A semiconductor packaging plant needs an automatic back grinder. It receives finished 200 mm silicon wafers with protective tape over their circuits. It must grind the bare backs until the wafers are thin enough to stack in small packages. One operator looks after several machines, so this one has to take wafers from a cassette and return them thinned, rinsed and dry without being touched. A thinned wafer cracks easily, and grinding mist must not settle on clean wafers waiting in their cassettes.

The machine stands in a row, with the operator at the front and the services at the rear. The plant has no house vacuum. Nobody may be able to reach a wheel until everything that spins has stopped.

The maker builds special machines: it machines, folds sheet and welds, and buys its castings. Its deburring drum takes nothing longer than 300 mm.

| Subject | Target or limit |
|---|---|
| Wafer as received | 200 mm across, 0.725 mm thick, taped |
| Finished thickness | 100 µm, varying by no more than 3 µm across a wafer |
| Output | at least 25 wafers an hour |
| Carriers | two open cassettes, 220 x 200 mm base, 203 mm high, 25 slots at 6.35 mm |
| Space, doors shut | 1250 mm wide, 3200 mm deep, 2250 mm high |
| Mass | 3500 kg at most |
| Electricity | 200 V three-phase, 15 kW at most |
| Air and water | air at 0.5 to 0.6 MPa, deionised water at 0.3 MPa and cooling water, all by G1/2 at the rear |
| Waste | 50 mm gravity drain at the rear; 100 mm mist duct overhead |
| Number made | 120 a year |

The designer's answer:

**144 seconds a wafer**

Twenty-five wafers an hour leaves 144 s for each. I have to remove 725 − 100 = 625 µm. If a coarse wheel takes 600 µm at 5 µm/s, that is 120 s. A fine wheel then takes the last 25 µm at about 0.3 µm/s, another 83 s. One spindle doing both in turn needs over 200 s, before any loading, so I need two wheels cutting at once. With two chucks there would be nowhere to load while both wheels cut. I choose three chucks on an index table, 120° apart: load, rough, fine.

The chucks are 250 mm across on a radius of 200 mm. Their centres are 346 mm apart, which leaves 96 mm between them. The table comes to 770 mm across and fits a body 1100 mm wide.

A wheel that traverses the wafer has a contact that grows and shrinks as it enters and leaves, and the force and thickness follow. I feed straight down instead, with the wafer turning under the wheel. The 200 mm rim has segments 3 mm wide, so their mean radius is 98.5 mm. With each spindle on a radius of 298.5 mm, the segments always cross the wafer's centre and the contact stays the same length. The built-in spindle motor gives 10 N m, which is 4.2 kW at 4000 rpm, and runs up to 7000 rpm.

**Three microns**

Rolling bearings would put their run-out straight into the 3 µm. Wheels and chucks therefore run on air: 70 mm journals in bronze sleeves, between two thrust faces, with an 8 µm film. I estimate 420 N/µm along a wheel spindle and 510 along a chuck, still to be tested. In series that is 230 N/µm. Each bearing should stand about 45 N m of tilt at half its gap. The rim pushes 98.5 mm off the axis, so grinding force must stay below 45 / 0.0985, about 450 N, and well below it, because the push along the axis uses up gap too. At 450 N the two films would give 2 µm along their axes, and tilt would add several more at the rim. Two-probe gauges measure the wafer against the chuck's rim and end the feed, which takes out the steady part along the axes, but not the tilt.

Each chuck stands on three differential screws with pitches of 1.5 and 1.25 mm. One turn lifts 0.25 mm, so 1.5° of turn moves the wafer's edge by about a micron. The screws lie outside the chuck and are set with it in place.

The feed is a stepper on a ball screw of 5 mm lead. At 2.2 N m running it pushes with 2π × 2.2 × 0.9 / 0.005, about 2500 N. At grinding feeds it gives nearly its holding torque of 4.5 N m, and so about 5100 N. Head and spindle add their weight, about 115 kg or 1100 N, so the wheel can be pressed down with 6200 N. The bearings can't take that at the rim, so the force has to be limited, and so far that is missed. No sensor measures it, and the motor's torque doesn't show it, because the screw also carries that weight. What measures the force, and how soon the feed must then stop, has still to be worked out. A spring brake holds the head when power fails, and a scale reads to 0.1 µm. There are 120 mm between the limit sensors: 26 mm down from the parked wheel, which includes 6 mm of segment wear, and 94 mm up for changing a wheel. Two size 30 rails carry each head. At full push, 368.5 mm ahead of the screw, each of the four blocks sees about 6200 × 0.3685 / 0.2 / 2 = 5.7 kN against a rating of 38.7 kN.

The table, columns and transfer arms stand on one ribbed grey iron base, with walls of 30 mm and a deck 50 mm thick at its pads. I could hang the doors, pump and fans on it too, but their shaking would then reach the wheels. A separate frame of 3 mm steel tube carries them on its own six feet. Apart from hoses and cables, only rubber bushes join it to the base.

**Wet behind, dry in front**

One robot could do all the carrying, but its blade would bring slurry back to the cassettes. It stays at the dry front. Two swinging arms work at the wet chucks, with porous pads 186 mm across that support nearly the whole wafer. The unload arm passes the wafer over a tape brush to a spinner at 3000 rpm, and the robot takes it home dry.

The cassettes stand 410 mm from the robot's axis. If the elbow could turn 200°, the wrist would meet the centring table at 189° with the other axes at zero. So the controller keeps the elbow between -60° and 100°. The wrist's axis then gets at most 219 mm out and its corners 219 + 95 = 314 mm, while the table's edge is 336 mm out, whatever the shoulder's angle. The forearm's corners can still get 219 + 54 = 273 mm out, and at their height the spinner's bowl begins at 241 mm, so the taught moves have to keep them off it. The blade still reaches 218 + 250 = 468 mm. From first slot to last is 24 × 6.35 = 152 mm, so the lift has 200 mm. The alumina blade is 2 mm thick and enters a gap of 5.6 mm between wafers.

A case of 2 mm stainless sheet surrounds the table. Dividers turn with the table under fixed baffles and part the stations. Filtered air comes down over the robot, between the cassettes and the wet side, and leaves through the case and the roof duct. With no house vacuum, I build in a water-ring pump, which tolerates the water that chucks draw in.

**Making 120 a year**

- Base, columns, heads and index table are sand cast in grey iron, stress relieved and machined. The hollow ones need draft and cores that can be cleared, and the base has raised pads so that little is milled.
- Wheel and chuck shafts and their thrust discs are turned in 440C, hardened and ground. Housings are turned stainless.
- Chuck tops are fired alumina, ground after firing. Their porous plates are bonded in.
- Arms, links and most brackets are machined from aluminium and anodised.
- Covers are 1.5 mm steel, laser cut, folded and powder coated. They are too long for the drum, so their edges are brushed before folding.
- Frame tubes are sawn, drilled and welded. A 3 mm wall gives M6 three pitches of thread.

I buy the motors, slewing bearing, rails, screws, gauges, rotary unions, pump, valves and most of the controls. The index drive is a 2.39 N m servo through 20:1 and a 3:1 belt: 2.39 × 20 × 0.94 × 3 = 135 N m at the table.

**Order of assembly**

The base is levelled and gets its index drive, water case and bearing. The table goes in, then chucks, gauges and lid. Each column is set true to its chuck and bolted, and only then are its two dowel holes reamed through foot and base together. Spindles are built in a clean room and fitted with heads and feeds. The cover frame is lowered over everything. Floors, robot, deck, cleaner, arms, services and cabinet follow, then the front panels and the roofs, then most of the wiring and hoses. Last, the side and rear covers and doors are hung, the interlocks tested, the chucks ground in place and the robot taught.

**Check against the brief**

- Wafer and cassettes: met. The chuck's porous face is 198 mm, and the stages take the 220 x 200 mm base with 0.3 mm of play a side. How far a 100 µm wafer sags in its slot, and whether the blade still passes, is to be tested.
- 100 µm within 3 µm: not shown. Tilt at 450 N would break it, so the force limit must be worked out from the tilt, then tested. The gauges also read the tape with the wafer, so the buyer has to give its thickness and how much that varies.
- 25 an hour: to be tested. 120 s of roughing leaves 24 s for raising the wheels, indexing and coming down again, if 5 µm/s holds. Wafers are changed while the wheels cut.
- Returned rinsed, dry and whole: to be tested.
- 120 a year: not costed.
- Space: met. 1110 mm over the side locks, about 2850 mm from the coiled air hose to the rear fan grille, 2030 mm to the top of the lamp tower. Open, the side doors stand out about 500 mm. Whether the row leaves that beside each machine is to be asked of the buyer.
- Mass: to be weighed; I estimate 3000 kg.
- Electricity: to be measured. I rate it at 12 kW. The 40 A main breaker doesn't cap it at √3 × 200 × 40 = 13.9 kVA, as it can carry 1.3 times that for an hour, so the drives' power limits must keep the sum under 15 kW.
- Air, water, drain and duct: the brief's connections are met, with G1/2 ports, a 50 mm drain spigot and a 100 mm duct. Rinse water leaves by a G1/2 port of its own, which the plant has to lead to its drain, and the vacuum pump's wet exhaust needs a 25 mm hose. The brief has neither, so the buyer must agree to both. My bearing estimates take 0.5 MPa at the sleeves. At the plant's lowest pressure less arrives, and they must be worked out for that.
- No reach to moving wheels: missed until the locks' times are set, and otherwise to be tested. Six spring-shut guard locks hold the side doors until wheels, chucks, spinner, index table and centring table are reported still on two channels. The brush and stone motors report nothing, so each is fed through a contact of the safety relay, which cuts its power and waits out its run-down before it frees a lock. If no report comes, the relay first drops the contactors of the inverters and axis drives, because a wheel under power never runs down. Then it waits for whatever coasts longest, not just the wheels. These run-downs are still to be measured. The service key goes to the controller alone and only slows the drives: if it bridged the door switches, they could run with the doors open. The robot is therefore taught in short moves with the doors shut, which takes longer. Guard tongues and door magnets have two M4 screws each, because a bonded one that came unstuck would stay in its lock, or cling to its switch, and report an open door as shut. On the steel doors the screws come up through the lower edge, from a gap of 4 mm that no key enters while the door is shut. On the cassette doors they go in from the front, and their sockets are filled with resin.
- Mist kept off the cassettes: to be tested. The air filter stands behind them, not straight above.

Weak spots that stay open:

- The wheel spindle's bronze sleeve is 160 mm long and grows about 8 µm/m·K more than its steel shaft, or 1.3 µm/K. The thrust faces have 16 µm of play in all, so 12 K of warming closes it. No water jacket reaches there, and long runs at 7000 rpm may rub. The housing needs cooling there, sized for that heat.
- Way covers, encoder heads and encoder rings are bonded. Screws would be surer for the covers. The heads and rings need them, because a ring that slips could report a turning wheel as still.

Open points, not yet in the model below; all hold up its release:

- a limit on the grinding force
- the run-down times of all that coasts, and the locks' timing that follows from them
- cooling round the wheel spindles' sleeves
- screws for the encoder rings and heads

design.py (build123d, millimetres) builds the pieces and their assembly, and ends with product, the parts list, where each made piece names the folder of its shop programs. Its other words: bodies: what moves as one, the first standing still; joins: how the copies of a body hold; joints: a tree, each at 0 in the pose drawn; stops: copies that meet at the end of a range; couples: gears, screws, belts and cables; springs: their two ends; order: each copy with the way it comes from, and how far; show: about six seconds of the product at work; slings: cloth or cord fast to two bodies; yearly: how many are made in a year; spec: the ratings, loads, sizes and flows of such a product; drives: what moves each axis; tools: tool points with their payload; harnesses: wires and cables with their ends, holds and runs, cut to length; tolerances: datums, sizes and fits that matter, by piece. Part 1 of 9:

FILE: design.py
"""Automatic back grinder for 200 mm wafers: two air spindles, three chucks on an index table, cassette to cassette."""

import math
from contextlib import contextmanager
from functools import cache, partial
from itertools import combinations, pairwise

from build123d import *


YEARLY = 120

# Fits, castings, holes and threads
PRESS = 0.02  # interference, on the diameter like the next five
GLUE = 0.1  # bond line
SLIP = 0.05  # play of a pilot
RUN = 0.2  # running play in bought units
SHRINK = 0.06  # bearing sleeves go in chilled
SNUG = 0.03  # play of ground pilots and reamed hubs
EDGE = 0.5  # broken edges
LEAD = 1.5  # lead-ins
RELIEF = (4, 0.6)  # width and depth of a relief for the grinding wheel
DRAFT = 1  # of cast walls
PAD_DRAFT = 10
CAST_PAD = 6  # height of a machined pad
STOCK = 5  # for machining
CAST_R = 8  # corners of castings
DRAWN_STOCK = 5.5  # at the parting, on faces that also have draft
ROOT_R = 4  # at the roots of cast pads and ribs
CLEAR = {3: 3.4, 4: 4.5, 5: 5.5, 6: 6.6, 8: 9, 10: 11, 12: 13.5, 16: 17.5}  # clearance holes
SPOT = {3: 6.5, 4: 8, 5: 10, 6: 11, 8: 15, 10: 18, 12: 20}  # counterbores
COARSE = {3: 0.5, 4: 0.7, 5: 0.8, 6: 1, 8: 1.25, 10: 1.5, 12: 1.75, 16: 2, 20: 2.5}
FINE = 1.5  # pitch of lock nuts, glands and unions
DRILL_POINT = 118
G18 = 9.73  # pipe threads, ISO 228
G14 = 13.16
G12 = 20.96
PIPE = {G18: 0.907, G14: 1.337, G12: 1.814}
BORE_SEAL = (10, 2)  # bore and cord of the O-ring round a passage
SEAL_SEAT = (14, 1.5)  # diameter and depth of its counterbore
FITTINGS = {  # thread, its length, tube, hexagon, height of the mouth or of an elbow's axis
    "Pad elbow": (5, 4, 4, 10, 15), "Tube fitting": (6, 4.5, 6, 12, 19), "Cup drain": (G14, 8, 10, 17, 24), "Bowl drain": (G12, 10, 12, 24, 24),
    "Water elbow": (G18, 6, 8, 13, 15), "Air elbow": (G18, 6, 8, 13, 46)}
ELBOW_REACH = 23.5
TUBE_STOP = 10
SPOT_FACE = (18, 1.5)  # diameter, depth
GLANDS = {12: (15, 20, 6.2), 20: (24, 26, 14)}  # hexagon, height and cable of each thread
WELD_NUT_FLATS = 10  # DIN 929 M5
WELD_NUT_H = 4
WELD_NUT_HOLE = 7
WELD_NUT_PILOT = 0.7

# Skin. x runs right from the middle, y back from the front face, z up from the floor.
WIDTH = 1100
DEPTH = 2800
HEIGHT = 1800
SIDE = WIDTH / 2
SKIRT = 60  # lower edge of the covers
WAIST = 860  # the seam all round
DOOR_HEAD = 1278  # lower edge of the control panel
SHEET = 1.5
GAP = 4  # between two covers
LOWER = (SKIRT, WAIST - GAP / 2)  # the two rows of covers
UPPER = (WAIST + GAP / 2, HEIGHT - SHEET)
POST_W = 100
POST_D = 85
FASCIA_T = 3
CAP_T = 12
CAP_CHAMFER = 2
POST_X = SIDE - POST_W / 2
POST_BOLT = 150  # from each end of a post
POST_BOSS = (12, 16)  # diameter and depth of thread
PANEL_HALF = SIDE - POST_W - GAP / 2
SEAMS = (POST_D, 610, 1125, 1635, 2135, DEPTH + GAP / 2)  # upright seams along each side
DOOR_T = 20  # depth of the folded edges
COVER_T = 25
PIVOT_IN = 10
PIVOT_PIN = 6
PIVOT_COLLAR = 14
PIVOT_LEAF = (16, GAP - SHEET)  # wide, thick
BEARING_LEAF = (20, 3.5)  # of the pivot that carries a steel door
GRIP = (36, 375)  # long pulls: wide, high
GRIP_IN = 94  # from the door's rear edge
GRIP_Z = 1098
LOCK_IN = 33  # from the door's front edge
LOCK_Z = 1705
LOCK_GRIP = 32
PULL = (135, 80)  # recessed pulls: wide, high
PULL_IN = 200
PULL_Z = 702
CUP_IN = 68  # screw cups, from each end of a cover
CUP_Z = 781
CUP_UPPER_Z = 940
CUP_SQUARE = 36
CUP_D = 26
SIGHT = (40, 76)  # sight windows: wide, high
PLUG_D = 22
PLUG_DROP = 59
SIGHT_LOWER = (1040, 699)  # y, z
SIGHT_UPPER = (2035, 1646)
EARTH_SOCKET = (2450, 1330)  # y, z
EARTH_SCREWS = 20
EARTH_SOCKET_HOLE = 14.5
CUP_HOLE = CUP_D + 0.5
TOWER_HOLE = 20.5
ROOF_FLANGE = 60
SILL_FLANGE = 55
SILL_NOTCH = 22
INTAKE_SLOT = (100, 10)  # air intake in the roof
INTAKE_PITCH = (110, 20)
INTAKE_SLOTS = (3, 14)
PANE_Y = 38  # cassette doors, recessed
PANE_T = 5
PANE_X = (GAP / 2, 440)
PANE_Z = (WAIST + GAP / 2, DOOR_HEAD - GAP)
STILE = 14
INNER_STILE = (21, 29)  # from, to
PANE_RAIL = 22
PANE_BAR = 8
PANE_PIVOT = (PANE_X[1] - STILE / 2, PANE_Y + PANE_T + STILE / 2)
SCREEN = (378, 304)  # wide, high
SCREEN_Z = 1466
SCREEN_STUDS = (400, 280)
CONTROL_X = 360
STOP_Z = 1580
LAMP_Z = 1513
KEY_Z = (1473, 1407)
DATA_Z = 1341
CONTROL_HOLE = 22.3  # IEC 60947-5-1
TOWER_Y = 175
TOWER_D = 40
TOWER_BODY = 92
TOWER_LENS = 40
TOWER_CAP = 18
GUN = (483, -25, 813)  # the blow gun's shoulder, on its holder
GUN_SCREWS = 7
GUN_HOLDER_W = 24
GUN_HOLDER_T = 10
GUN_HOLDER_TIP = 11
GUN_SEAT_D = 14.4
ELBOW = (523, 808)  # x, z
ELBOW_OUT = 15
ELBOW_DROP = 26
HOSE_D = 6
COIL_R = 18
COIL_BEND = 34
COIL_AT = (499, 586)  # x, z

# Frame of 3 mm steel tube
TUBE = 40
TUBE_WALL = 3  # tapped for covers and fittings: three pitches of M6
TUBE_R = 5
FRAME_X = SIDE - COVER_T - TUBE / 2
INNER = FRAME_X - TUBE / 2
FRONT_Y = POST_D + TUBE / 2
REAR_Y = DEPTH - COVER_T - TUBE / 2
RAIL_Y = (FRONT_Y + TUBE / 2, REAR_Y - 1.5 * TUBE)
SILL_Z = (SKIRT + SHEET, SKIRT + SHEET + 80)
WAIST_Z = (LOWER[1] - 100, LOWER[1])
TOP_Z = (UPPER[1] - TUBE, UPPER[1])
DECK_BAR_Y = (FRONT_Y + TUBE + 10, 1070)
CABINET_Y = 2320
BRIDGE_Y = 1460
BRIDGE_TOP = 1434
BAR_HOLES = (-350, 0, 350)  # upright M6 holes of a cross bar
BAR_FACE_HOLES = (-300, -40, 40, 300)  # level ones
ROOF_SCREW_Y = (250, 650, 1050, 1200, 2250, 2400, 2650)
TIE_Z = 650
TIE_D = 30
TIE_NECK = (SPOT[10], 5)  # diameter, length
FLOOR_Z = SILL_Z[0] + TUBE
FLOOR_T = 8
FLOOR_W = 2 * INNER - 10
FLOOR_R = 10
FLOOR_LAP = 15
FLOOR_Y = {"Front": (FRONT_Y - FLOOR_LAP, DECK_BAR_Y[1] + FLOOR_LAP), "Rear": (CABINET_Y - FLOOR_LAP, REAR_Y + TUBE / 2 - 1)}
KERB = (3, 20)  # wide, high
FLOOR_SENSOR_AT = {"Front": (130, 690), "Rear": (-110, 2400)}
SWITCH_Y = (550, 700, 1720)  # door switches on the sides
SWITCH_X = 60  # and at front and rear
SWITCH_SCREWS = 12
TONGUE = (14, 3)  # of a guard lock: long, thick
BOLT_AT = (11, 16)  # its bolt: from the middle of the rail, and over it
MAGNET_Z = (8, 24)  # of a door's magnet or tongue, from the rail
MAGNET_SCREW = 12.5  # its screws, in from the door's face
FOOT_D = 65
FRONT_FOOT_X = 488
SIDE_FOOT_Y = 690
FOOT_BLOCK = 30
REAR_FOOT_X = 430
FOOT_SLEEVE = (28, 18)
METER_TAB = (115, 60, 3)  # carries a flow meter behind each sight window
METER_SCREWS = 40
FILTER_Y = 620  # fan filter unit under the roof
FILTER = (600, 400, 150)
FILTER_SCREWS = (630, 300)
FILTER_HOLE = 7  # for M6, ISO 273 coarse

# Wafer and carrier: wafer 200, wafer slots 200
WAFER_D = 200
WAFER_T = 0.725
SLOTS = 25
SLOT_PITCH = 6.35
SLOT_FIRST = 25.4
SLOT_SPAN = 202.5  # between facing bottoms
SLOT_DEEP = 9
SLOT_ROOT = 1.7
SLOT_MOUTH = 4.4
CASSETTE = (220, 200, 203)

# Base, from the index table's axis
TABLE_Y = 1560
CHUCK_Z = 960  # the chucks' faces
CHUCK_R = 200
STATIONS = (-90, 30, 150)  # load, rough, fine
BASE_X = 465  # half width, at the parting
BASE_Y = (-465, 725)
BASE_Z = (110, 720)
BASE_PARTING = 400
TIE_X = 470
BASE_WALL = 30
BASE_DECK = 50
BASE_FLANGE = (130, 35)  # wide, thick
BASE_BORE = 590
BASE_RIB = (24, 70)  # thick, deep
HAND_HOLE_Y = ((-340, -60), (40, 320))
HAND_HOLE_H = 280
FRONT_HOLE = (150, 120)  # wide, high
CELL_X = 87
CORE_PRINT = 80
TRAY_X = 481
TRAY_Y = (-468, 738)
TRAY_RIM = 25
MOUNT_X = 375
MOUNT_Y = (-385, 645)
MOUNT_THREAD = 20
MOUNT_PAD = 76
BASE_CORNER_R = 20
ROOM_R = 45
CELL_R = 35
PILASTER_W = 48
PILASTER_R = 7
SHELF_HOLE = 116
SHELF_PAD_W = 46

# Index table and its drive
RING_OD = 716  # crossed roller bearing
RING_ID = 572
RING_RACE = 644
RING_H = 56
RING_STEP = 10
RING_PCD = (690, 598)  # outer ring, inner ring
RING_BOLTS = 12
RING_FIRST = 15  # angle of the first bolt
REGISTER = 5  # height of the spigots that centre the two rings
RING_Z = 754
TABLE_D = 770
TABLE_Z = (RING_Z + RING_H, 860)
TABLE_CHAMFER = 3
TABLE_SKIRT = 10
TABLE_RECESS = 5
TABLE_SINK = 14
LABYRINTH = (724, 748)  # inner and outer diameter
LABYRINTH_ROOF = 25
CENTRE_D = 120
CENTRE_BORE = 80
CENTRE_FLANGE = (175, 15)  # diameter, thickness
CENTRE_PCD = 150
CENTRE_WAY = (36, 690)  # hole for a chuck's lines, and its height
PULLEY_PILOT = 88
PULLEY_PCD = 104
PULLEY_Z = (580, 615)
PULLEY_GROOVE = (3.6, 5.2)  # deep, wide
BELT_PITCH = 8  # HTD 8M, 800 long
BELT_W = 30
BELT_LINE = 0.686
TEETH = (72, 24)  # table, reducer
BELT_SPAN = 198.6
PULLEY_D = [n * BELT_PITCH / math.pi - 2 * BELT_LINE for n in TEETH]
SHELF_Z = 566
DRIVE_PLATE = (220, 120, 12)
DRIVE_SCREWS = (180, 80)
REDUCER_L = 127
REDUCER_PILOT = 80
REDUCER_PCD = 100
JOINT_D = 88  # rotary joint and slip ring, from the toothed ring's underside
JOINT_Z = (-200, -16)
JOINT_FLANGE = (120, 8)  # diameter, thickness
JOINT_PILOT = 6
JOINT_BLOCK = (36, 60)  # for its sockets: wide, reach
JOINT_ROWS = (-36, 24)  # first row of sockets, pitch
JOINT_PIN = (10, 114, -65)  # diameter, reach, height
ROTOR_PORTS = {"motor": (-4, 12), "encoder": (5, 12), "air": (2, 21), "vacuum": (0, 31)}  # of one chuck, which lies along x
TORQUE_ARM = (50, 4)  # wide, thick
TORQUE_ARM_Y = (41, 95)  # from the pulley's axis
TORQUE_ARM_SCREWS = ((-16, 16), 51)
BELT_TAKE_UP = 16
TAPER_BUSH = (38, 22)  # diameter, length
REDUCER_RATIO = 20
INDEX_MOTOR_PCD = 90
MOTOR_FLANGE_T = 8

# Water case and gauges
CASE_T = 2
CASE_X = 440
CASE_REAR = 415
CASE_FRONT = -405
CASE_NOSE = 175
CASE_SPLIT = 358  # x at which the high wall ends, on the slanted corner
CASE_TOP = 1035
CASE_LOW = 965
COLLAR_D = 740
COLLAR_TOP = 830
LID_SCREW_Y = (30, 330)
LID_HOLE = 214
DUCT_Y = 320
DUCT_D = 100
DUCT_PCD = 124
DRAIN_D = 50
DRAIN_Z = BASE_Z[1] + DRAIN_D / 2  # its bore is flush with the floor
LEVEL_SWITCH = (250, 805)  # y, z: it shuts the water off 25 under the collar's rim
GASKET_T = 3  # closed-cell foam between the lid and the wall's edge
GASKET_FITTED = 2
GASKET_W = 12
DUCT_FLANGE_D = 142
DUCT_FLANGE_T = 3
DUCT_TOP = HEIGHT + 40
LID_T = 3
LID_PLAY = 0.5
LID_Z = CASE_TOP + GASKET_FITTED + LID_T
LID_SCREW_Z = CASE_TOP - 12
LID_RIM = 26
LID_RIM_END = -130
LID_OPENING = ((93, 424), 262, 30)  # over each grinding station: across, its rear edge, and how far its front edge is from the baffle
HATCH_LAP = (12, 24)  # on the lid: at the sides, and where the screw is
HATCH_SEAM = 28
HATCH_SCREW_R = 250
DIVIDER_TOP = CHUCK_Z + 10  # over the band in which the segments throw water
DIVIDER_R = (2, TABLE_D / 2 - 1)
BAFFLE_LEG = (TABLE_D / 2 + 3, CASE_REAR - 5)  # it hangs beside the table
CURTAIN_LIP = 13
CURTAIN_GRIP = 12  # on the sheet
CURTAIN_T = 1.5
CURTAIN_SQUEEZE = 0.4  # of each jaw on the sheet
CURTAIN_GAP = 0.5  # over the dividers
LEAK_SENSOR_AT = (50, 220)
LEAK_SENSOR_D = 36
LEAK_SENSOR_H = 14
DIVIDER_SCREWS = (120, 340)
DIVIDER_FOOT = (14, 26)  # line of its screws, width
SPLASH_COLLAR_H = 15
SPIGOT_L = 60
GAUGE_AT = (414, 11)
GAUGE_Z = 975
GAUGE_SCREWS = 37
PROBE_REACH = 219
PROBE_PITCH = 23
PROBE_AXLE = 20
PROBE_PIVOT = (-78, 16)
PROBE_LIFT = 12
PROBE_TILT = 5.5
GAUGE_POST = (30, 40)
GAUGE_FOOT_T = 12

# Chuck spindle, from the chuck's face
AIR_GAP = 0.008
CHUCK_FACE = 210
CHUCK_D = 250
CHUCK_PCD = 230
POROUS_D = 198
POROUS_T = 8
GROOVE_W = 4
GROOVE_DEEP = 2
CHUCK_SEAT = -25
CHUCK_NOSE = -45
CHUCK_SLEEVE = (-142, -62)  # from, to
CHUCK_END = -215
CHUCK_FLANGE = (-97, -77)
CHUCK_RIM = -12
CHUCK_BOLTS = 4
DRAIN_GROOVE = (1.5, 1)  # wide, deep
CHUCK_SKIRT = -74
CHUCK_SKIRT_T = 4
CHUCK_SINK = 10
CHUCK_COLLAR_D = 178
HUB_DISC_T = 14
COVER_BORE = 30
COVER_NOTCH = 18
THREAD_UNDERCUT = 2.4
JETS = 12  # in a thrust face; a row in the journal has half as many
JET_D = 0.2
JET_L = 1
JET_GROOVE = (1.2, 0.02)  # wide, deep: it links the jets of a thrust face
JET_FEED = 3
JET_ROW = 24
AIR_RECESS = 4
VENT_D = 4
VENT_PCD = 79
VENT_RING = (84, 1.5)  # diameter, depth
JOURNAL_D = 70
TAIL_D = 35
WATER_BORE = 8
END_COVER_T = 10
END_COVER_PILOT = 3
END_SCREWS = (3, 30)  # count, first angle
CHUCK_MOTOR_Z = -181
TILT_H = 33
CHUCK_PILOT = (36, 4)  # diameter, height
CHUCK_THRUST_D = 140
HUB_BORE = 42
HUB_END = -195
CHUCK_NUT = (40, 58, 9)  # thread, across, high
CHUCK_MOTOR = (143, 72)  # over its mounting ring, bore
TILT_THREAD = (16, 1.5)  # diameter, pitch
TILT_FOOT = (12, 1.25)  # in the table: a turn lifts 0.25, and 1.5 degrees tilt the wafer by a micron
TILT_Z = ((-14, 1), (4, 24))  # the two threads, from the table's top
TILT_FLATS = 10
UNION_THREAD = (16, 16)  # diameter, depth
UNION_PORT = (40, 48)  # reach, height
UNION_TURN = 120  # of the port on a wheel spindle
GLAND_R = 50
CHUCK_SLEEVE_D = 148
CHUCK_BORE = 170  # in the table
CHUCK_HOUSING_D = 169
CHUCK_LAND = 8  # of the housing's pilot in the table: short, so that it can tilt
CHUCK_NOSE_PCD = 54
CHUCK_COVER_PCD = 157
TILT_PCD = 276  # outside the chuck
TILT_ANGLES = (65, 55)  # of the first tilt screw, and of the pull screw beside it
TILT_PLATE_D = 236
TILT_EAR = (156, 60)  # reach, width
UNION_PCD = 58
UNION_PILOT = 4
UNION_COLLAR = (26, 5)  # diameter, height
UNION_SEAL = (17, 2)  # bore, cord
CHUCK_STATOR_BORE = 87
CHUCK_STACK = 25
CHUCK_COIL = (10, 11, 38)  # deep, wide, high
CHUCK_COILS = 24
CHUCK_POLES = 20
CHUCK_ROTOR_D = 85.8
CHUCK_ROTOR_L = 27

# Wheel spindle, from the segments' tips
WHEEL_D = 200
SEGMENT_W = 3
SEGMENT_H = 7
SEGMENTS = 18
WHEEL_SEAT = 27
WHEEL_NOSE = 47
WHEEL_PILOT = 150
WHEEL_PCD = 184
NOSE_PCD = 46
SPINDLE_R = CHUCK_R + (WHEEL_D - SEGMENT_W) / 2  # the segments pass over the wafer's centre
WHEEL_LIFT = 20
WHEEL_WEAR = 6  # of the segments, which the feed follows
FEED_STROKE = 120
FEED_LIMITS = (-WHEEL_LIFT - WHEEL_WEAR, FEED_STROKE - WHEEL_LIFT - WHEEL_WEAR)  # where the sensors trip
FEED_OVERRUN = 4  # from there to the buffers; it stops from 50 mm/s in 2.3
FEED_RANGE = (FEED_LIMITS[0] - FEED_OVERRUN, FEED_LIMITS[1] + FEED_OVERRUN)
SPINDLE_D = 165
SPINDLE_Z = (80, 275)
SPINDLE_SLEEVE = (90, 250)
SPINDLE_SLEEVE_D = 134
THRUST_D = 130
FLANGE_D = 215
FLANGE_PCD = 192
CAP_PCD = 152
JACKET_TOP = 430
SLEEVE_TOP = JACKET_TOP - END_COVER_PILOT - 1
JACKET_BORE = 140
STATOR_D = 120
ROTOR_BORE = 45
WATER_JACKET = (300, 392)
JACKET_FLANGE = 12
JACKET_PILOT = 4
ROTOR_L = 86
STATOR_BORE = 71
STATOR_STACK = 80
STATOR_L = 130
STATOR_SLOTS = 24
ROTOR_D = 70
THRUST_T = 16
THRUST_BORE = 52
SPINDLE_NUT = (50, 70, 14)  # thread, across, high
NOSE_COVER = (24, 10)  # height, and depth of its recess
WHEEL_BODY = 204
SLINGER = (100, 12)  # diameter, underside
SLINGER_HOLE = (5, 17)  # diameter, height
WHEEL_SCREWS = 6
WHEEL_SINK = 6
WHEEL_CONE = (174, 6)  # diameter at its mouth, and the land above it
MOUNT_PILOT_H = 5
MOUNT_COLLAR = (90, 4)  # diameter, height
RIM_BACK = 2
SEGMENT_GAP = 5
FLANGE_SCREWS = 6
NOSE_COVER_GRIP = 8
SKIRT_D = 208
SKIRT_Z = (61, 89)
SKIRT_DIMPLE = (5, 1.5)  # diameter, depth
WATER_GAP = 4
JACKET_SEAL_IN = 10
JACKET_SEAL_GROOVE = (135, 4)  # diameter, width

# Head and column, from the spindle's axis
HEAD_RING = (125, 255)  # from, to, over the segments' tips
HEAD_PLATE = (125, 425)
HEAD_BACK = 235
HEAD_T = 30
COLUMN_HALF = 150
COLUMN_Y = (280, 560)
COLUMN_TOP = 1525
COLUMN_WALL = 28
COLUMN_FOOT = (190, 40)  # half width, thickness
COLUMN_BOLT_X = 171
COLUMN_BOLT_Y = (310, 420, 530)
COLUMN_SPOT = 28
DOWEL = (10, 60)  # diameter, length
DOWEL_Y = (365, 475)
COLUMN_RIB_Z = 1060
COLUMN_SLOPE = (100, 1100)  # how far the back leans in, and from what height
COLUMN_HOLES = ((800, 990), (1160, 1420))
COLUMN_HOLE_W = 150
WAY_BACK = 335
CHANNEL = (96, 32, 1160)  # for the screw: wide, deep, from what height
RAIL_W = 28
DATUM_EDGE = (8, 4)  # wide, proud
WAY_COVER = (300, 69, 20)  # wide, deep, fold
WAY_FOLDS = 5
HEAD_ARM = 126
HEAD_RIB = 22
HEAD_CORE = (76, (108, 194))  # wide; from, to
HEAD_PORT = 24
HEAD_WING = (67, 18.3)  # where the milled face begins, and its depth
HEAD_FACED = 228
GUIDE_X = 95
GUIDE_Z = (1075, 1515)
GUIDE_PITCH = 80
BLOCK_Z = (175, 375)
BLOCK_L = 97.4
BLOCK_HOLES = 40

# Feed: stops, limits, ball screw and scale
BUFFER_X = 34
BUFFER_Y = 250
BUFFER_D = 16
BUFFER_L = 20
BUFFER_STUD = 10
STOP_BRIDGE = (128, 42, 40)  # wide, deep, high
STOP_BRIDGE_SCREWS = 113
STOP_BRIDGE_EAR = (18, 24)  # wide, deep
LIMIT_SCREW_Y = (295, 320)
LIMIT_GAP = 2
LIMIT_SEAT = (10, 16)  # its two faces, from the column
LIMIT_BRACKET_W = 25
LIMIT_SLOT = 6  # to set the trip point
LIMIT_BRACKET_ENDS = (14, 12)
SCREW_Y = 270
NUT_SEAT = (275, 320)
NUT_BORE = 40 + SLIP
NUT_PCD = 51
NUT_ANGLES = (0, 45, 135, 180, 225, 315)
NUT_SCREWS = (70, 25)
NUT_BACK = 30
FEED_PLATE_T = 20
FEED_PLATE_SCREWS = ((-65, 65), (300, 370))
STAND = (100, 100)  # square, high
STAND_SCREWS = 84
SUPPORT_PCD = 70
STEPPER_HOLES = 69.6
FEED_PLATE_Y = (-62, 115)
SUPPORT_PILOT = 57
STEPPER_PILOT = 73
FEED_ANCHOR = (105, 95)
SCREW_LEAD = 5
NUT_FLANGE_T = 10
NUT_BRACKET_W = 84
STAND_RECESS = (87, 25)  # diameter, depth
STAND_BORE = 68
STAND_SEAT = 5
STAND_WINDOW = ((28, 88), (-20, 20))
SCALE_Y = 304
SCALE_Z = 1289
SCALE_HOLES = 235
READER_Z = 275
READER_HOLES = 40
SCALE_T = 18
READER_L = 56
READER_Y = -23
READER_BRACKET_T = 24
READER_SINK = 9

# Deck
DECK_Z = (845, 860)
DECK_Y = (126, 1095)
WELL_R = 225

# Transfer arms and their drives
ARM_PIVOT = (350, 1210)
ARM_SWING = 100
ARM_LIFT = 50
BRUSH_SWING = 53
ARM_L = math.hypot(ARM_PIVOT[0], TABLE_Y - CHUCK_R - ARM_PIVOT[1])
ARM_AT_CHUCK = math.degrees(math.atan2(TABLE_Y - CHUCK_R - ARM_PIVOT[1], -ARM_PIVOT[0]))
ARM_T = 16
ARM_W = 54
ARM_WEB = 5
ARM_RIM = 10
ARM_POST = 46
ARM_POST_BORE = 26
PAD_D = 196
PAD_POROUS = 186
PAD_H = 42
PAD_PCD = 29
PAD_FLOAT = 4  # the pad hangs so far under its arm
FLOAT_PIN_D = 6  # ISO 7379
FLOAT_PIN_HEAD = (10, 4.5)
FLOAT_PIN_THREAD = 9.5
PAD_SPRING_D = 12
PAD_SPRING_WIRE = 0.9
PAD_SPRING_COILS = 6  # 0.7 N/mm
PAD_SPRING_FREE = 30
PAD_SPRING_SEAT = (13, 9)  # diameter, depth
PAD_SPRING_L = PAD_FLOAT + 2 * PAD_SPRING_SEAT[1]
LIFT_RAISE = 40
LIFT_FOOT_SCREWS = ((-35, 35), (-60,))
SEAT_H = 76
PAD_BOSS = 40
PAD_PORT = (-50.5, 0, 15)
PAD_HOSE_Z = ARM_POST - PAD_FLOAT - PAD_H + PAD_PORT[2] + FITTINGS["Pad elbow"][4]
LIFT_STAND = (50, 130, 100)  # aluminium angles: two legs and the length
LIFT_BRACKET = (120, 100, 104)
ANGLE_T = 12
GUIDED = (112, 48)  # body of a guided cylinder: wide, thick
GUIDED_DEAD = 48
END_LOCK = (20, 12)  # diameter, height
END_LOCK_IN = 13
GUIDED_HOLES = ((-23, 23), (20, 75))
GUIDED_PLATE_HOLES = (94, 28)
ACTUATORS = {14: dict(square=75, body=70, length=53, pcd=88, out=52, out_pcd=40, bore=13.5, mouth=2, screw=5),
             11: dict(square=60, body=56, length=43, pcd=70, out=42, out_pcd=32, bore=8, mouth=0.5, screw=4)}
ACTUATOR_FLANGE = 10
ACTUATOR_RISE = 13
HUB_T = 8
HUB_D = ACTUATORS[11]["out"]
STEM_D = 20
GUIDED_PLATE_T = 12
SEAT_SIDE = 80
SEAT_FLANGE = (110, 8)  # long, thick
SEAT_R = 5
SEAT_BORE = 50
SEAT_FLOOR = 5
SEAT_WAY = (20, 17)  # diameter, height

# Robot
ROBOT_Y = 570
ROBOT_LIFT = 200
SHOULDER_Z = 778
SLIDER_Z = 508
SLIDER_Y = 67
LINK_L = 170
LINK_W = 84
LINK_H = 72
LINK_R = 12
LINK_FLOOR = 3  # under the next actuator
LINK_WAY = 20  # wider than an actuator's bore, so that only its eased mouth touches the lines
LINK_LID_SCREWS = (55, (-33, 33))
HAND_L = 250
WRIST_BACK = 60
FLIP_AT = (80, 42)
BLADE_T = 2
BLADE_W = 140
BLADE_SCREWS = ((22, 36), (-12, 12))
BLADE_SEAT = 44
BLADE_CUP = 89
FILM_T = 0.1
FILM_W = 16
LIFT_TUBE = (100, 60)  # outside, bore
BLADE_ROOT = (14, 55)
BLADE_ROOT_W = 36
BLADE_SHOULDER = 55
BLADE_TIP = 45
BLADE_THROAT = ((25, 46), (48, 20))  # corners of the fork: back from the wafer's centre, half width
BLADE_R = 5
BLADE_CHANNEL = (3, 0.7)  # wide, deep
BLADE_PORT_D = 2
BLADE_RECESS = (26, 0.3)  # diameter, depth
BLADE_PADS = (16, 58, (-42, 32))  # suction pads on each tine: diameter, off the middle, and along it from the wafer's centre
HOLDER_UNDER = 7.5
HOLDER_PASSAGE = (2.8, 3.5)  # diameter, and how far under the axis
WRIST_W = 64
WRIST_HEEL = 26
LINK_ROOM = (100, 54)  # long, wide
LINK_CHANNEL = (125, 40)  # from, wide
SLIDER_SCREW_Z = -10
LIFT_WAY_D = 50
LIFT_TUBE_Z = SLIDER_Z + 50
LIFT_BODY_Z = (328, 688)
LIFT_SCREWS = ((-33, 33), (343, 673))
SLIDER_SCREWS = (46, 46)
ROBOT_POST = 100
ROBOT_WALL = 6
ROBOT_POST_Y = 163
ROBOT_FOOT = (180, 12)  # square, thick
ROBOT_FOOT_SCREWS = 145

# Stations on the deck, and the chuck cleaner
CASSETTE_R = 410
CASSETTE_TURN = 30
STAGE_H = 25
STAGE_SCREWS = ((-70, 70), 0)
STAGE_RIM = (8, 3)  # wide, high
STAGE_R = 16
STAGE_PLAY = 0.3
STAGE_SINK = 10
CASSETTE_CORNER = 6
DECK_SINK = 7
DECK_HOLES = {"spin motor": 96, "brush motor": 50, "guard rod": 12, "bowl drain": 36, "cup drain": 28, "sensor": 28, "leads": 16}
CENTRING_D = 80
CENTRING_T = 6
CENTRING_CONE = 14
BOWL_D = 270
BOWL_H = 78
BOWL_WALL = 5
BOWL_SEAT = 45  # of the motor under a sink's boss
BOSS_WALL = 8
BOWL_PCD = 180
GUARD_D = 250  # it hangs inside the bowl
GUARD_WALL = 4
GUARD_Z = (22, 83)
GUARD_LIFT = 50
GUARD_ROD = -170
GUARD_FLATS = 8
BRUSH_CUP_D = 250
BRUSH_CUP_H = 105
BRUSH_PCD = 104
BRUSH_DRAIN = 225
BOWL_DRAIN = 110
GEAR_MOTOR_PCD = 35
GEAR_MOTOR_PILOT = 22
SET_SCREW_Z = 22
HOLDER_H = 35
BOWL_FLOOR = 18
BRUSH_DRAIN_R = 48
SPIN_SEAL_Z = 31
SENSOR_THREAD = (12, 1)  # diameter, pitch
CENTRING_RINGS = (30, 64)
CENTRING_GROOVE = (2, 0.5)  # wide, deep
BRACKET_T = 10
GUARD_PCD = 31
GUARD_RING_T = 5
GUARD_MOUTH = 220
GUARD_LUG_W = 36
RINSE_HUB_H = 40
CAMERA_ARM_W = 40
CAMERA_SCREWS = 20
SPIN_BOSS = (112, 57)  # diameter, height
SPIN_PILOT = 50
SPIN_LIP_SEAL = 30
LIP_SEAL = (7, 0.3)  # height, and how much its rubber case is oversize
SPIN_PCD = 70
SPIN_SHAFT_D = 14
SPIN_HUB_D = 28
SPIN_TABLE_T = 18
SPIN_BORE = 6
SPIN_GROOVE = (16.4, 2)  # diameter, width
HUB_CLEAR = 14
BRUSH_BOSS = (66, 55)  # diameter, height
BRUSH_D = 200
BRUSH_BACK_T = 6
BRUSH_NUB_D = 14
BRUSH_NUB_STEP = 12  # from ring to ring, so that their tracks overlap
BRUSH_NUBS = (7, 6)  # rings, and nubs in each
BRUSH_MIDDLE_D = 26
SCRUB_SHAFT_D = 8
SCRUB_HUB_D = 22
SCRUB_CONE = (28, 31)
CLEANER_W = 110
CLEANER_DROP = 95
CLEANER_ARM_Y = (-25, 22)
CLEANER_NOSE = 28
JET_PIPE = (6, 3)  # outside, bore
JET_BEND = 12
BRUSH_JET = (8, 118, 105, 30)  # thread, rise, bend, spout
STONE_JET = (5, 14, 50, 18)
BRUSH_JET_X = 140
STONE_JET_AT = (40, -35)
RINSE_AT = (-430, 730)
RINSE_H = 195
RINSE_SWING = 120
CAMERA_POST = (410, 750)
CAMERA_H = 380
RINSE_PIPE = (10, 8)  # outside, bore
RINSE_SOCKET = 10
RINSE_DROP = 45
RINSE_BEND = 25
SPIN_SHAFT_L = 35
CAMERA_POST_D = 25
CAMERA_THREAD = (8, 18)  # diameter, depth
STONE_Y = TABLE_Y - CHUCK_R - 50
STONE_DROP = 150
STONE_OVERTRAVEL = 2  # the stone floats up so far when the cylinder is at its own stop
STONE_HUB = (72, 32)  # diameter, and where its disc begins, from the motor's face
STONE_PCD = 56
STONE_CARRIER_T = 14
STONE_D = 110
CLEANER_Y = BRIDGE_Y - TUBE / 2 - BRACKET_T - GUIDED[1] / 2
CLEANER_Z = BRIDGE_TOP - TUBE

# Cabinet; u runs to the right as seen from the rear
PLATE_T = 3
MODULE = 17.5  # poles, plugs and the trunking's slots share one pitch
MODULES = 48
PLATE_Y = CABINET_Y + TUBE / 2 + PLATE_T
ROW_U = [MODULE * (k - (MODULES - 1) / 2) for k in range(MODULES)]
DIN_Z = 1030
DRIVE_Z = 1320
INVERTER_Z = 1644
DIN_SCREW_U = (-360, 360)
LUG = 13
DIN_RAIL = (35, 7.5)  # top-hat rail, EN 60715
DIN_NOSE = 45  # front of a modular unit, DIN 43880
TRUNK = (40, 80)  # trunking: wide, deep
RISER_W = 60
TRUNK_WALL = 2
TRUNK_BEAD = (0.6, 2)
TRUNK_SLOT = 13
FIXING_PLAY = 6  # along the slots that trunking and rail are screwed through
TRUNK_Z = (1470, 1160, 900)
RISER_U = (MODULES * MODULE + RISER_W) / 2
RISER_Z = (TRUNK_Z[-1] - TRUNK[0] / 2, TRUNK_Z[0] + TRUNK[0] / 2)
RIGHT_AXES = ("rough feed", "robot lift", "shoulder", "elbow", "wrist", "blade flip", "centring table", "load swing")  # the row of drives
LEFT_AXES = ("unload swing", "rinse arm", "spinner", "index", "chuck A", "chuck B", "chuck C", "fine feed")
DRIVE_AT = [(u, DRIVE_Z) for u in ROW_U[1::3]]
PLATE_UNITS = {  # size, and places on the cabinet's plate
    "Spindle inverter": ((150, 220, 232), [(ROW_U[k], INVERTER_Z) for k in (19, 28)]),
    "Stepper drive": ((48, 150, 98), DRIVE_AT[::15]),
    "Servo drive": ((40, 168, 170), DRIVE_AT[1:2] + DRIVE_AT[10:15]),
    "Joint drive": ((40, 168, 135), DRIVE_AT[2:10])}
RAIL_UNITS = {piece: (size, [(ROW_U[k], DIN_Z) for k in modules]) for piece, size, modules in (
    ("Main breaker", (52.5, 120, 78), [1]), ("Branch breaker", (52.5, 85, 68), [5, 8, 11, 20, 23]), ("Contactor", (45, 85, 107), [14, 17, 26]),
    ("Control supply", (85, 125, 128), [30]), ("Terminal row", (87, 100, 90), [35]), ("Safety relay", (45, 100, 120), [39]), ("Controller", (105, 100, 120), [44]))}
COMPUTER = (260, 170, 90)
SCREEN_DEPTH = 48
BOARD = (250, 80)
BOARD_T = 1.6
BOARD_R = 2
BOARD_AT = (17 * MODULE, 1578)
BOARD_LIFT = 25.4
BOARD_POSTS = ((-119, 0, 119), (-18, 34))
POST_HOLE = 4
BOARD_PLUGS = {  # along the board's lower edge, one to a module: the net of each pin
    "J1": ("+24V", "GND", "BUS_A", "BUS_B"),
    **{f"J{k + 1}": ("+24V", f"OUT{k}") for k in (1, 2, 3)}, "J5": ("+24VS", "OUT4", "OUT5", "OUT6", "OUT7"),
    **{f"J{k + 5}": ("+24VS", "GND", f"IN{k}") for k in range(1, 7)}, **{f"J{k + 12}": ("+24VS", "GND", f"IN{2 * k + 7}", f"IN{2 * k + 8}") for k in range(3)}}
BOARD_PLUG_X = {ref: MODULE * (k - (len(BOARD_PLUGS) - 1) / 2) for k, ref in enumerate(BOARD_PLUGS)}
FAN_AT = ((-300, 1050), (300, 1600))
FAN_CUT = 223
REAR_LOCK = (130, 878)

# Service panel, valves, pump and vessels
SERVICE_Y = 2770
SERVICE_HALF = 300
SERVICE_TOP = 720
SERVICE_SCREWS = ((-250, 250), (2715,))
SERVICE_WINDOW = ((10 - SERVICE_HALF, SERVICE_HALF - 10), (160, SERVICE_TOP - 20))
SERVICE_FLANGES = (25, 75)
PORT_AT = [(u, 200) for u in (255, 200, 145, 90, -70)]  # air, deionised water, rinse drain, cooling in, cooling out
DRAIN_OUT_Z = 230
EXHAUST_AT = (-150, 200)
GLAND_AT = (-230, 230)
ISOLATOR_AT = (-230, 620)
ISOLATOR_BOX = (68, 90)
ISOLATOR_GLAND = (15, 10)  # diameter, height
MAIN_EARTH_AT = (-265, 480)
SERVICE_UNITS = {"Air regulator": ((154, 70, 108), (215, 590)), "Air valves": ((240, 100, 80), (-60, 620)), "Water valves": ((390, 70, 110), (70, 350))}
AIR_LINES = {"load lift up": 6, "load lift down": 6, "stone down": 6, "stone up": 6, "rough gauge": 4, "centring vacuum": 4, "blade vacuum": 4, "load vacuum": 4,
             "unload vacuum": 4, "fine gauge": 4, "guard up": 4, "guard down": 4, "unload lift up": 6, "unload lift down": 6}  # each valve's hose
WATER_LINES = {"rough wheel water": 8, "stone water": 6, "brush water": 6, "rinse water": 4, "spinner vacuum": 6, "fine wheel water": 8}
CHUCK_LINES = {"seal water": 8, "chuck A": 8, "chuck B": 8, "chuck C": 8}  # these leave the water valves downward
MANIFOLD = (-35, -12)
VALVES = {"Air valves": 14, "Water valves": 17}  # each chuck's line has vacuum, water and air, and the rinse line water and air
VALVE_PORTS = 14  # places along a manifold
AIR_LINK = {"Air valves": (110, -1), "Water valves": (30, 1)}  # place and side of the hose that brings the water valves their air
PUMP_AT = (330, 2520)
PUMP_SCREWS = (170, 100)
PUMP_MOUNT = (30, 25)  # diameter, height
PUMP_PORTS = (80, 132, 200)
RESERVOIR_AT = (-365, 2470)
RESERVOIR_PCD = 200
RESERVOIR_H = 535
RESERVOIR_D = 170  # 10 L
RESERVOIR_Z = (20, 520)
RESERVOIR_WALL = 2.5
RESERVOIR_KNUCKLE = 45
SEPARATOR_AT = (-150, 2550)
SEPARATOR_PCD = 165
SEPARATOR_H = 340
SEPARATOR_FLOOR = 120
SEPARATOR_DECK = (190, 194)  # between the vessel and its lock chamber

# Ways for cables and hoses
SIDE_TRAY_Y = (690, 2190)
SIDE_TRAY_Z = (735, 775)
SIDE_TRAY_W = 33
SIDE_TRAY_LIP = 790
SIDE_TRAY_WINDOW = (74, 32, 100)  # long, high, pitch
SIDE_TRAY_SCREWS = ((740, 1440, 2140), 768)
RAIL_TIES = ((400, 630), 783)
POST_TIE_Z = 400
LIFT_TIE_Z = -35
DECK_TIE = (370, 855)
SERVICE_BAR = (2640, 798)
ROOF_TRAY_X = (318, 365, 415)
ROOF_TRAY_H = (45, 25)
ROOF_TRAY_SCREW = (330, 9)
ROOF_TRAY_WINDOWS = (230, 880, 1450, 2100)
ROOF_TRAYS = {"Front roof tray": (FRONT_Y, SEAMS[2]), "Rear roof tray": (SEAMS[2], CABINET_Y)}  # from cross bar to cross bar
PLATE_WAY = (RISER_U - 10, 1660)
FLOOR_WAY_Y = PLATE_Y + 42
PLATE_EARTH_AT = (-RISER_U - 20, 1560)
FILLER_X = (FLOOR_W / 2 - 18, SIDE - 10)  # between the cabinet's plate and a side cover
FILLER_Z = (UPPER[0] + 5, HEIGHT - 4)
FILLER_NOTCH = (FLOOR_W / 2 - 5, (1545, 1700))  # passes the earth bolt and the grommet
FILLER_SCREWS = (FLOOR_W / 2 - 10, (870, 1730))
FILLER_LIP = 9
GAUGE_WAY_Z = 18
LINK_TIE_X = 85
LINK_BOW = ((62, 22), (48, 34), (30, 56), (8, 52), (0, 30))  # x, z of the wires in a link, from its tie to its bore
WRIST_BOW = ((-14, 10, 40), (-38, 10, 38), (-54, 2, 54), (-45, -8, 76), (-20, -14, 80), (-2, -12, 55), (0, 0, 25))
GROMMETS = {"Large grommet": (60, 52, PLATE_T), "Small grommet": (26, 20, CASE_T)}  # hole, bore and sheet
LACING_BAR = (30, 5)  # wide, thick
LACING_Y = (1950, 2312, 2385)
LACING_Z = 280
LACING_SCREW_Y = (2345, 2370)
LACING_STRIP_X = -110
LACING_STRIP_Z = (440, WAIST_Z[1] - TUBE)
LACING_BRIDGE_Y = 2240
LACING_BRIDGE_Z = 1620
LACING_BRIDGE_LAP = 25  # on the top rails
LACING_STRAP = (25, 67)  # wide, and how far it stands off the service panel
LACING_STRAP_X = (-20, 248)
LACING_STRAP_Z = 490
LACING_STRAP_TIES = {"left hoses": 10, "right hoses": 85, "valve cables": 190, "mains": 220}
TIE_SLOT = (12, 6)
TIE_SLOT_PITCH = 18
DECK_WAY = (466, 660)
STUD_TIE_Z = (1400, 1000)
DOOR_TIE = (-460, 1100)
TIE_MOUNT_H = 9
BUSH_BORE = 15.5
EARTH_COLLAR = 6

ADD, CUT = Mode.ADD, Mode.SUBTRACT
UP, DOWN, LEFT, RIGHT, FRONT, BACK = (0, 0, 1), (0, 0, -1), (-1, 0, 0), (1, 0, 0), (0, -1, 0), (0, 1, 0)
SIDES = {"Right": 1, "Left": -1}
ON_BASE = (Align.CENTER, Align.CENTER, Align.MIN)


# ---------------------------------------------------------------- Patterns and features

def span(size, middle=0):
    return (middle - size / 2, middle + size / 2)


def mid(limits):
    return sum(limits) / 2


def length(limits):
    return abs(limits[1] - limits[0])


def polar(radius, angle, centre=(0, 0)):
    return (centre[0] + radius * math.cos(math.radians(angle)), centre[1] + radius * math.sin(math.radians(angle)))


def heading(start, end):
    return math.degrees(math.atan2(end[1] - start[1], end[0] - start[0]))


def circle(pcd, count, z, start=0, centre=(0, 0)):
    """Points on a bolt circle."""
    return [(*polar(pcd / 2, start + 360 * k / count, centre), z) for k in range(count)]


def grid(xs, ys, zs):
    """Every point of the given rows; a single number is one row."""
    xs, ys, zs = (v if isinstance(v, (tuple, list)) else (v,) for v in (xs, ys, zs))
    return [(x, y, z) for x in xs for y in ys for z in zs]


def facing(at, way):
    return Location(Plane(origin=at, z_dir=way))


def block(xs, ys, zs, mode=ADD):
    with Locations((mid(xs), mid(ys), mid(zs))):
        Box(length(xs), length(ys), length(zs), mode=mode)


def slab(corners, limits, r=0, plane=Plane.XY, mode=ADD):
    """An outline with corners of radius r, extruded between two levels of a plane."""
    with BuildSketch(plane.offset(min(limits))) as outline:
        Polygon(*corners, align=None)
        if r:
            fillet(outline.vertices(), r)
    extrude(outline.sketch, length(limits), dir=plane.z_dir, mode=mode)


def plate(xs, ys, limits, r, plane=Plane.XY, mode=ADD):
    slab(box_corners(xs, ys), limits, r, plane, mode)


def obround(xs, width, zs, mode=ADD, y=0):
    """A bar with round ends, whose centres lie at xs."""
    with BuildSketch(Plane.XY.offset(zs[0])) as outline:
        with Locations((mid(xs), y)):
            SlotCenterToCenter(length(xs), width)
    extrude(outline.sketch, length(zs), mode=mode)


def disc(d, zs, mode=ADD, at=((0, 0),)):
    with Locations(*[(p[0], p[1], min(zs)) for p in at]):
        Cylinder(d / 2, length(zs), align=ON_BASE, mode=mode)


def drill(d, depth, places, along=DOWN, mode=CUT):
    with Locations(*[facing(p, along) for p in places]):
        Cylinder(d / 2, depth, align=ON_BASE, mode=mode)


def point_length(d):
    return d / 2 / math.tan(math.radians(DRILL_POINT / 2))


def core_size(size, pitch=None):
    core = size - (pitch or COARSE.get(size) or PIPE[size])
    return round(core, 1) if core < 13 else math.floor(4 * core) / 4


def tap_drill_depth(size, depth, pitch=None):
    return depth + 3 * (pitch or COARSE[size])


def blind(d, depth, places, along=DOWN):
    """A drilled hole that ends in the drill's point."""
    with BuildPart(mode=Mode.PRIVATE) as tool:
        turned((0, 0), (d, 0), (d, depth), (0, depth + point_length(d)))
    with Locations(*[facing(p, along) for p in places]):
        add(tool.part, mode=CUT)


def tap(size, depth, places, along=DOWN, pitch=None):
    """A blind thread, drilled three pitches deeper."""
    blind(core_size(size, pitch), tap_drill_depth(size, depth, pitch), places, along)
    drill(size, depth, places, along)


def counterbore(size, sink, depth, places, along=DOWN):
    drill(CLEAR[size], depth, places, along)
    drill(SPOT[size], sink, places, along)


def turned(*profile, mode=ADD):
    """A closed profile of (diameter, z), revolved about z."""
    with BuildSketch(Plane.XZ) as section:
        Polygon(*[(d / 2, z) for d, z in profile], align=None)
    revolve(section.sketch, Axis.Z, mode=mode)


def chamfered(*profile):
    """As turned, with every outside corner broken; a third number at a corner gives another chamfer."""
    corners = [Vector(p[0] / 2, p[1]) for p in profile]
    hand = sum(a.cross(b).Z for a, b in zip(corners, corners[1:] + corners[:1]))
    points = []
    for given, before, here, after in zip(profile, corners[-1:] + corners, corners, corners[1:] + corners[:1]):
        come, go = (here - before).normalized(), (after - here).normalized()
        size = given[2] if len(given) > 2 else EDGE * (here.X > 0 and math.copysign(1, hand) * come.cross(go).Z > 0.99)
        points += [here - come * size, here + go * size] if size else [here]
    turned(*[(2 * p.X, p.Y) for p in points])


def relief(d, z, way):
    """A groove in a shaft of that diameter, from its shoulder at z; its corners are eased against cracks."""
    (wide, deep), ease = RELIEF, 0.4
    corners = [(0, 0), (deep - ease, 0), (deep, ease), (deep, wide - ease), (deep - ease, wide), (0, wide)]
    turned(*[(d - 2 * down, z + way * along) for down, along in corners], mode=CUT)


def seal_seat(at, along=DOWN):
    drill(*SEAL_SEAT, [at], along)


def grease_nipple(at, out):
    """DIN 71412, as it comes on a bought unit."""
    with BuildPart(mode=Mode.PRIVATE) as nipple:
        hexagon(7, (-1, 3))
        turned((0, 3), (6.5, 3), (4.6, 6), (6.5, 7.5), (6.5, 8.5), (4.5, 10.5), (0, 10.5))
    with Locations(facing(at, out)):
        add(nipple.part)


def strainer(d, at, out):
    """Across the tube stop of a socket whose mouth is at that place."""
    seat = Plane(Vector(at) - Vector(out) * TUBE_STOP, z_dir=out)
    drill(d + 1, 1, [tuple(seat.origin)], -Vector(out), ADD)
    drill(0.28 * d, 1, [tuple(seat.from_local_coords(p)) for p in circle(0.66 * d, 6, 0)], -Vector(out))


def push_in_socket(hose, at, out, proud=0, passage=0):
    """The collet of a bought unit, with its mouth at that place, on a boss so high, and the passage behind it."""
    inward = -Vector(out)
    if proud:
        drill(hose + 5, proud, [at], inward, ADD)
    drill(hose, TUBE_STOP, [at], inward)
    drill(0.65 * hose, TUBE_STOP + 2 + passage, [at], inward)
    if hose > 12:
        strainer(0.65 * hose, at, out)


def drafted(corners, r, reaches, plane=Plane.XY, draft=DRAFT, mode=ADD):
    """A cast body: its outline on the parting, drawn to one or both sides of it."""
    with BuildSketch(plane) as outline:
        Polygon(*corners, align=None)
        fillet(outline.vertices(), r)
    for reach in reaches:
        extrude(outline.sketch, abs(reach), dir=plane.z_dir * math.copysign(1, reach), taper=draft, mode=mode)


def box_corners(us, vs):
    return [(us[0], vs[0]), (us[1], vs[0]), (us[1], vs[1]), (us[0], vs[1])]


def cored_window(across, deep, r, limits, plane):
    """A core through a wall, with its print. It is widest on the parting, which is the plane's x axis."""
    lean = deep / 2 * math.tan(math.radians(2 * DRAFT))
    (a, b), (c, e) = across, inset(across, lean)
    with BuildSketch(plane.offset(min(limits))) as outline:
        Polygon((a, 0), (c, -deep / 2), (e, -deep / 2), (b, 0), (e, deep / 2), (c, deep / 2), align=None)
        fillet([v for v in outline.vertices() if abs(v.Y) > 1], r)
    extrude(outline.sketch, length(limits), dir=plane.z_dir)


def edges_at(part, axis, *levels):
    """The edges that lie in planes square to an axis."""
    return [e for e in part.edges() for level in levels if all(abs((e @ t).dot(axis.direction) - level) < 0.001 for t in (0, 0.5, 1))]


def sharp_edges(shape, hollow):
    """Where faces meet at over 45 degrees, in a hollow or on a ridge."""
    sides = {}
    for face in shape.faces():
        for edge in face.edges():
            sides.setdefault(edge, []).append((face.normal_at(edge @ 0.5), edge % 0.5))
    pairs = {edge: pair for edge, pair in sides.items() if len(pair) == 2}
    return [edge for edge, ((a, along), (b, _)) in pairs.items() if a.get_angle(b) > 45 and (a.cross(b).dot(along) < 0) == hollow]


def sleeve(outside, bore, zs, mode=ADD):
    turned((bore, zs[0]), (outside, zs[0]), (outside, zs[1]), (bore, zs[1]), mode=mode)


def hexagon(flats, zs, mode=ADD):
    slab([polar(flats / math.sqrt(3), 60 * k) for k in range(6)], zs, mode=mode)


def folded(line, limits, t=SHEET, plane=Plane.XY):
    """Sheet along a middle line, bent to an inner radius of one thickness."""
    with BuildSketch(plane.offset(limits[0])) as section:
        with BuildLine():
            FilletPolyline(*line, radius=1.5 * t)
        trace(line_width=t)
    extrude(section.sketch, length(limits), dir=plane.z_dir)


def tray(xs, ys, sides, bottom, top, t=SHEET):
    """A panel with its face on z = 0 and four edges folded back, the corners relieved."""
    for across, along, first, last, plane in ((xs, ys, sides, sides, Plane.XZ), (ys, xs, bottom, top, Plane.YZ)):
        a, b = across[0] + t / 2, across[1] - t / 2
        ends = (along[0] + 2 * t, along[1] - 2 * t)
        folded([(a, -first), (a, -t / 2), (b, -t / 2), (b, -last)], (-ends[1], -ends[0]) if across is xs else ends, t, plane)


def tube(us, vs, limits, plane=Plane.XY, wall=TUBE_WALL):
    plate(us, vs, limits, TUBE_R - TUBE_WALL + wall, plane)
    plate((us[0] + wall, us[1] - wall), (vs[0] + wall, vs[1] - wall), limits, TUBE_R - TUBE_WALL, plane, CUT)


def pipe(path, outside, bore):
    with BuildSketch(Plane(origin=path @ 0, z_dir=path % 0)) as section:
        Circle(outside / 2)
        Circle(bore / 2, mode=CUT)
    sweep(section.sketch, path)


def bay(first, last=None):
    """The length of a side cover between two seams."""
    return (SEAMS[first] + GAP / 2, SEAMS[last or first + 1] - GAP / 2)


def inset(limits, by):
    return (limits[0] + by, limits[1] - by)


def other_hand(piece):
    with BuildPart() as part:
        add(piece)
        mirror(about=Plane.YZ, mode=Mode.REPLACE)
    return part.part

# Places that several pieces share
LOWER_BAYS = (bay(0, 2), bay(2, 4), bay(4))
CUP_Y = [y for ys in LOWER_BAYS for y in inset(ys, CUP_IN)]
COVER_SCREW_Y = [mid(ys) for ys in LOWER_BAYS]
PIVOT_Y = (bay(0)[0] + PIVOT_IN, bay(2)[1] - PIVOT_IN, bay(3)[1] - PIVOT_IN)
LOCK_Y = (bay(1)[0] + LOCK_IN, bay(3)[0] + LOCK_IN)
LOCK_SLOT = ((LOCK_Z - 12, LOCK_Z + 36), span(5, SIDE - FRAME_X - LOCK_GRIP - 2.3))
REAR_X = span(2 * (FRAME_X + PIVOT_IN))
REAR_LOCK_SLOTS = [(sorted((s * (REAR_LOCK[0] - 12), s * (REAR_LOCK[0] + 30))), span(5, DEPTH - REAR_Y - LOCK_GRIP - 2.3)) for s in (1, -1)]
ROOF_Y = ((POST_D, SEAMS[2] - 0.5), (SEAMS[2] + 0.5, CABINET_Y - 0.5), (CABINET_Y + 0.5, DEPTH - COVER_T))
SPINDLES = [polar(SPINDLE_R, angle) for angle in STATIONS[1:]]
WHEEL_Z = CHUCK_Z + WHEEL_LIFT
CROSS_WALL_Y, TIE_Y = SPINDLES[0][1] + COLUMN_Y[0], [y - TABLE_Y for y in SEAMS[2:5:2]]
CHUCK_THREAD = (HUB_END - CHUCK_NUT[2] - 0.5, HUB_END + 1)
CHUCK_AIR, CHUCK_AIR_RING = (-CHUCK_COVER_PCD / 2, 0, CHUCK_END), span(5, CHUCK_SLEEVE[0] + JET_ROW)
SPINDLE_THREAD = (SPINDLE_SLEEVE[1] + THRUST_T - 1, SPINDLE_SLEEVE[1] + THRUST_T + SPINDLE_NUT[2] + 2)
JACKET_PORTS = list(zip((1, -1), inset(WATER_JACKET, 10)))
HEAD_PARTING = HEAD_RING[1] + STOCK
HEAD_SEATS = HEAD_BACK - HEAD_T + 4  # where the screws in the head's plate bear
WAY_COVER_Z = {"Lower way cover": (LID_Z, WHEEL_Z + HEAD_PLATE[0]), "Upper way cover": (WHEEL_Z + HEAD_PLATE[1], COLUMN_TOP)}
GUIDE_SCREW_Z = [mid(GUIDE_Z) + GUIDE_PITCH * (k - 2.5) for k in range(6)]
BUFFER_Z = [WHEEL_Z + limit + face for limit, face in zip(FEED_RANGE, NUT_SEAT)]  # where the nut bracket meets them
STOP_BRIDGE_Z = BUFFER_Z[0] - BUFFER_L - STOP_BRIDGE[2] / 2
LIMIT_Z = (WHEEL_Z + FEED_LIMITS[0] + HEAD_PLATE[0], WHEEL_Z + FEED_LIMITS[1] + HEAD_PLATE[1])
BLOCK_SCREWS = ([x for s in (-1, 1) for x in span(BLOCK_HOLES, s * GUIDE_X)], [z for at in BLOCK_Z for z in span(BLOCK_HOLES, at)])
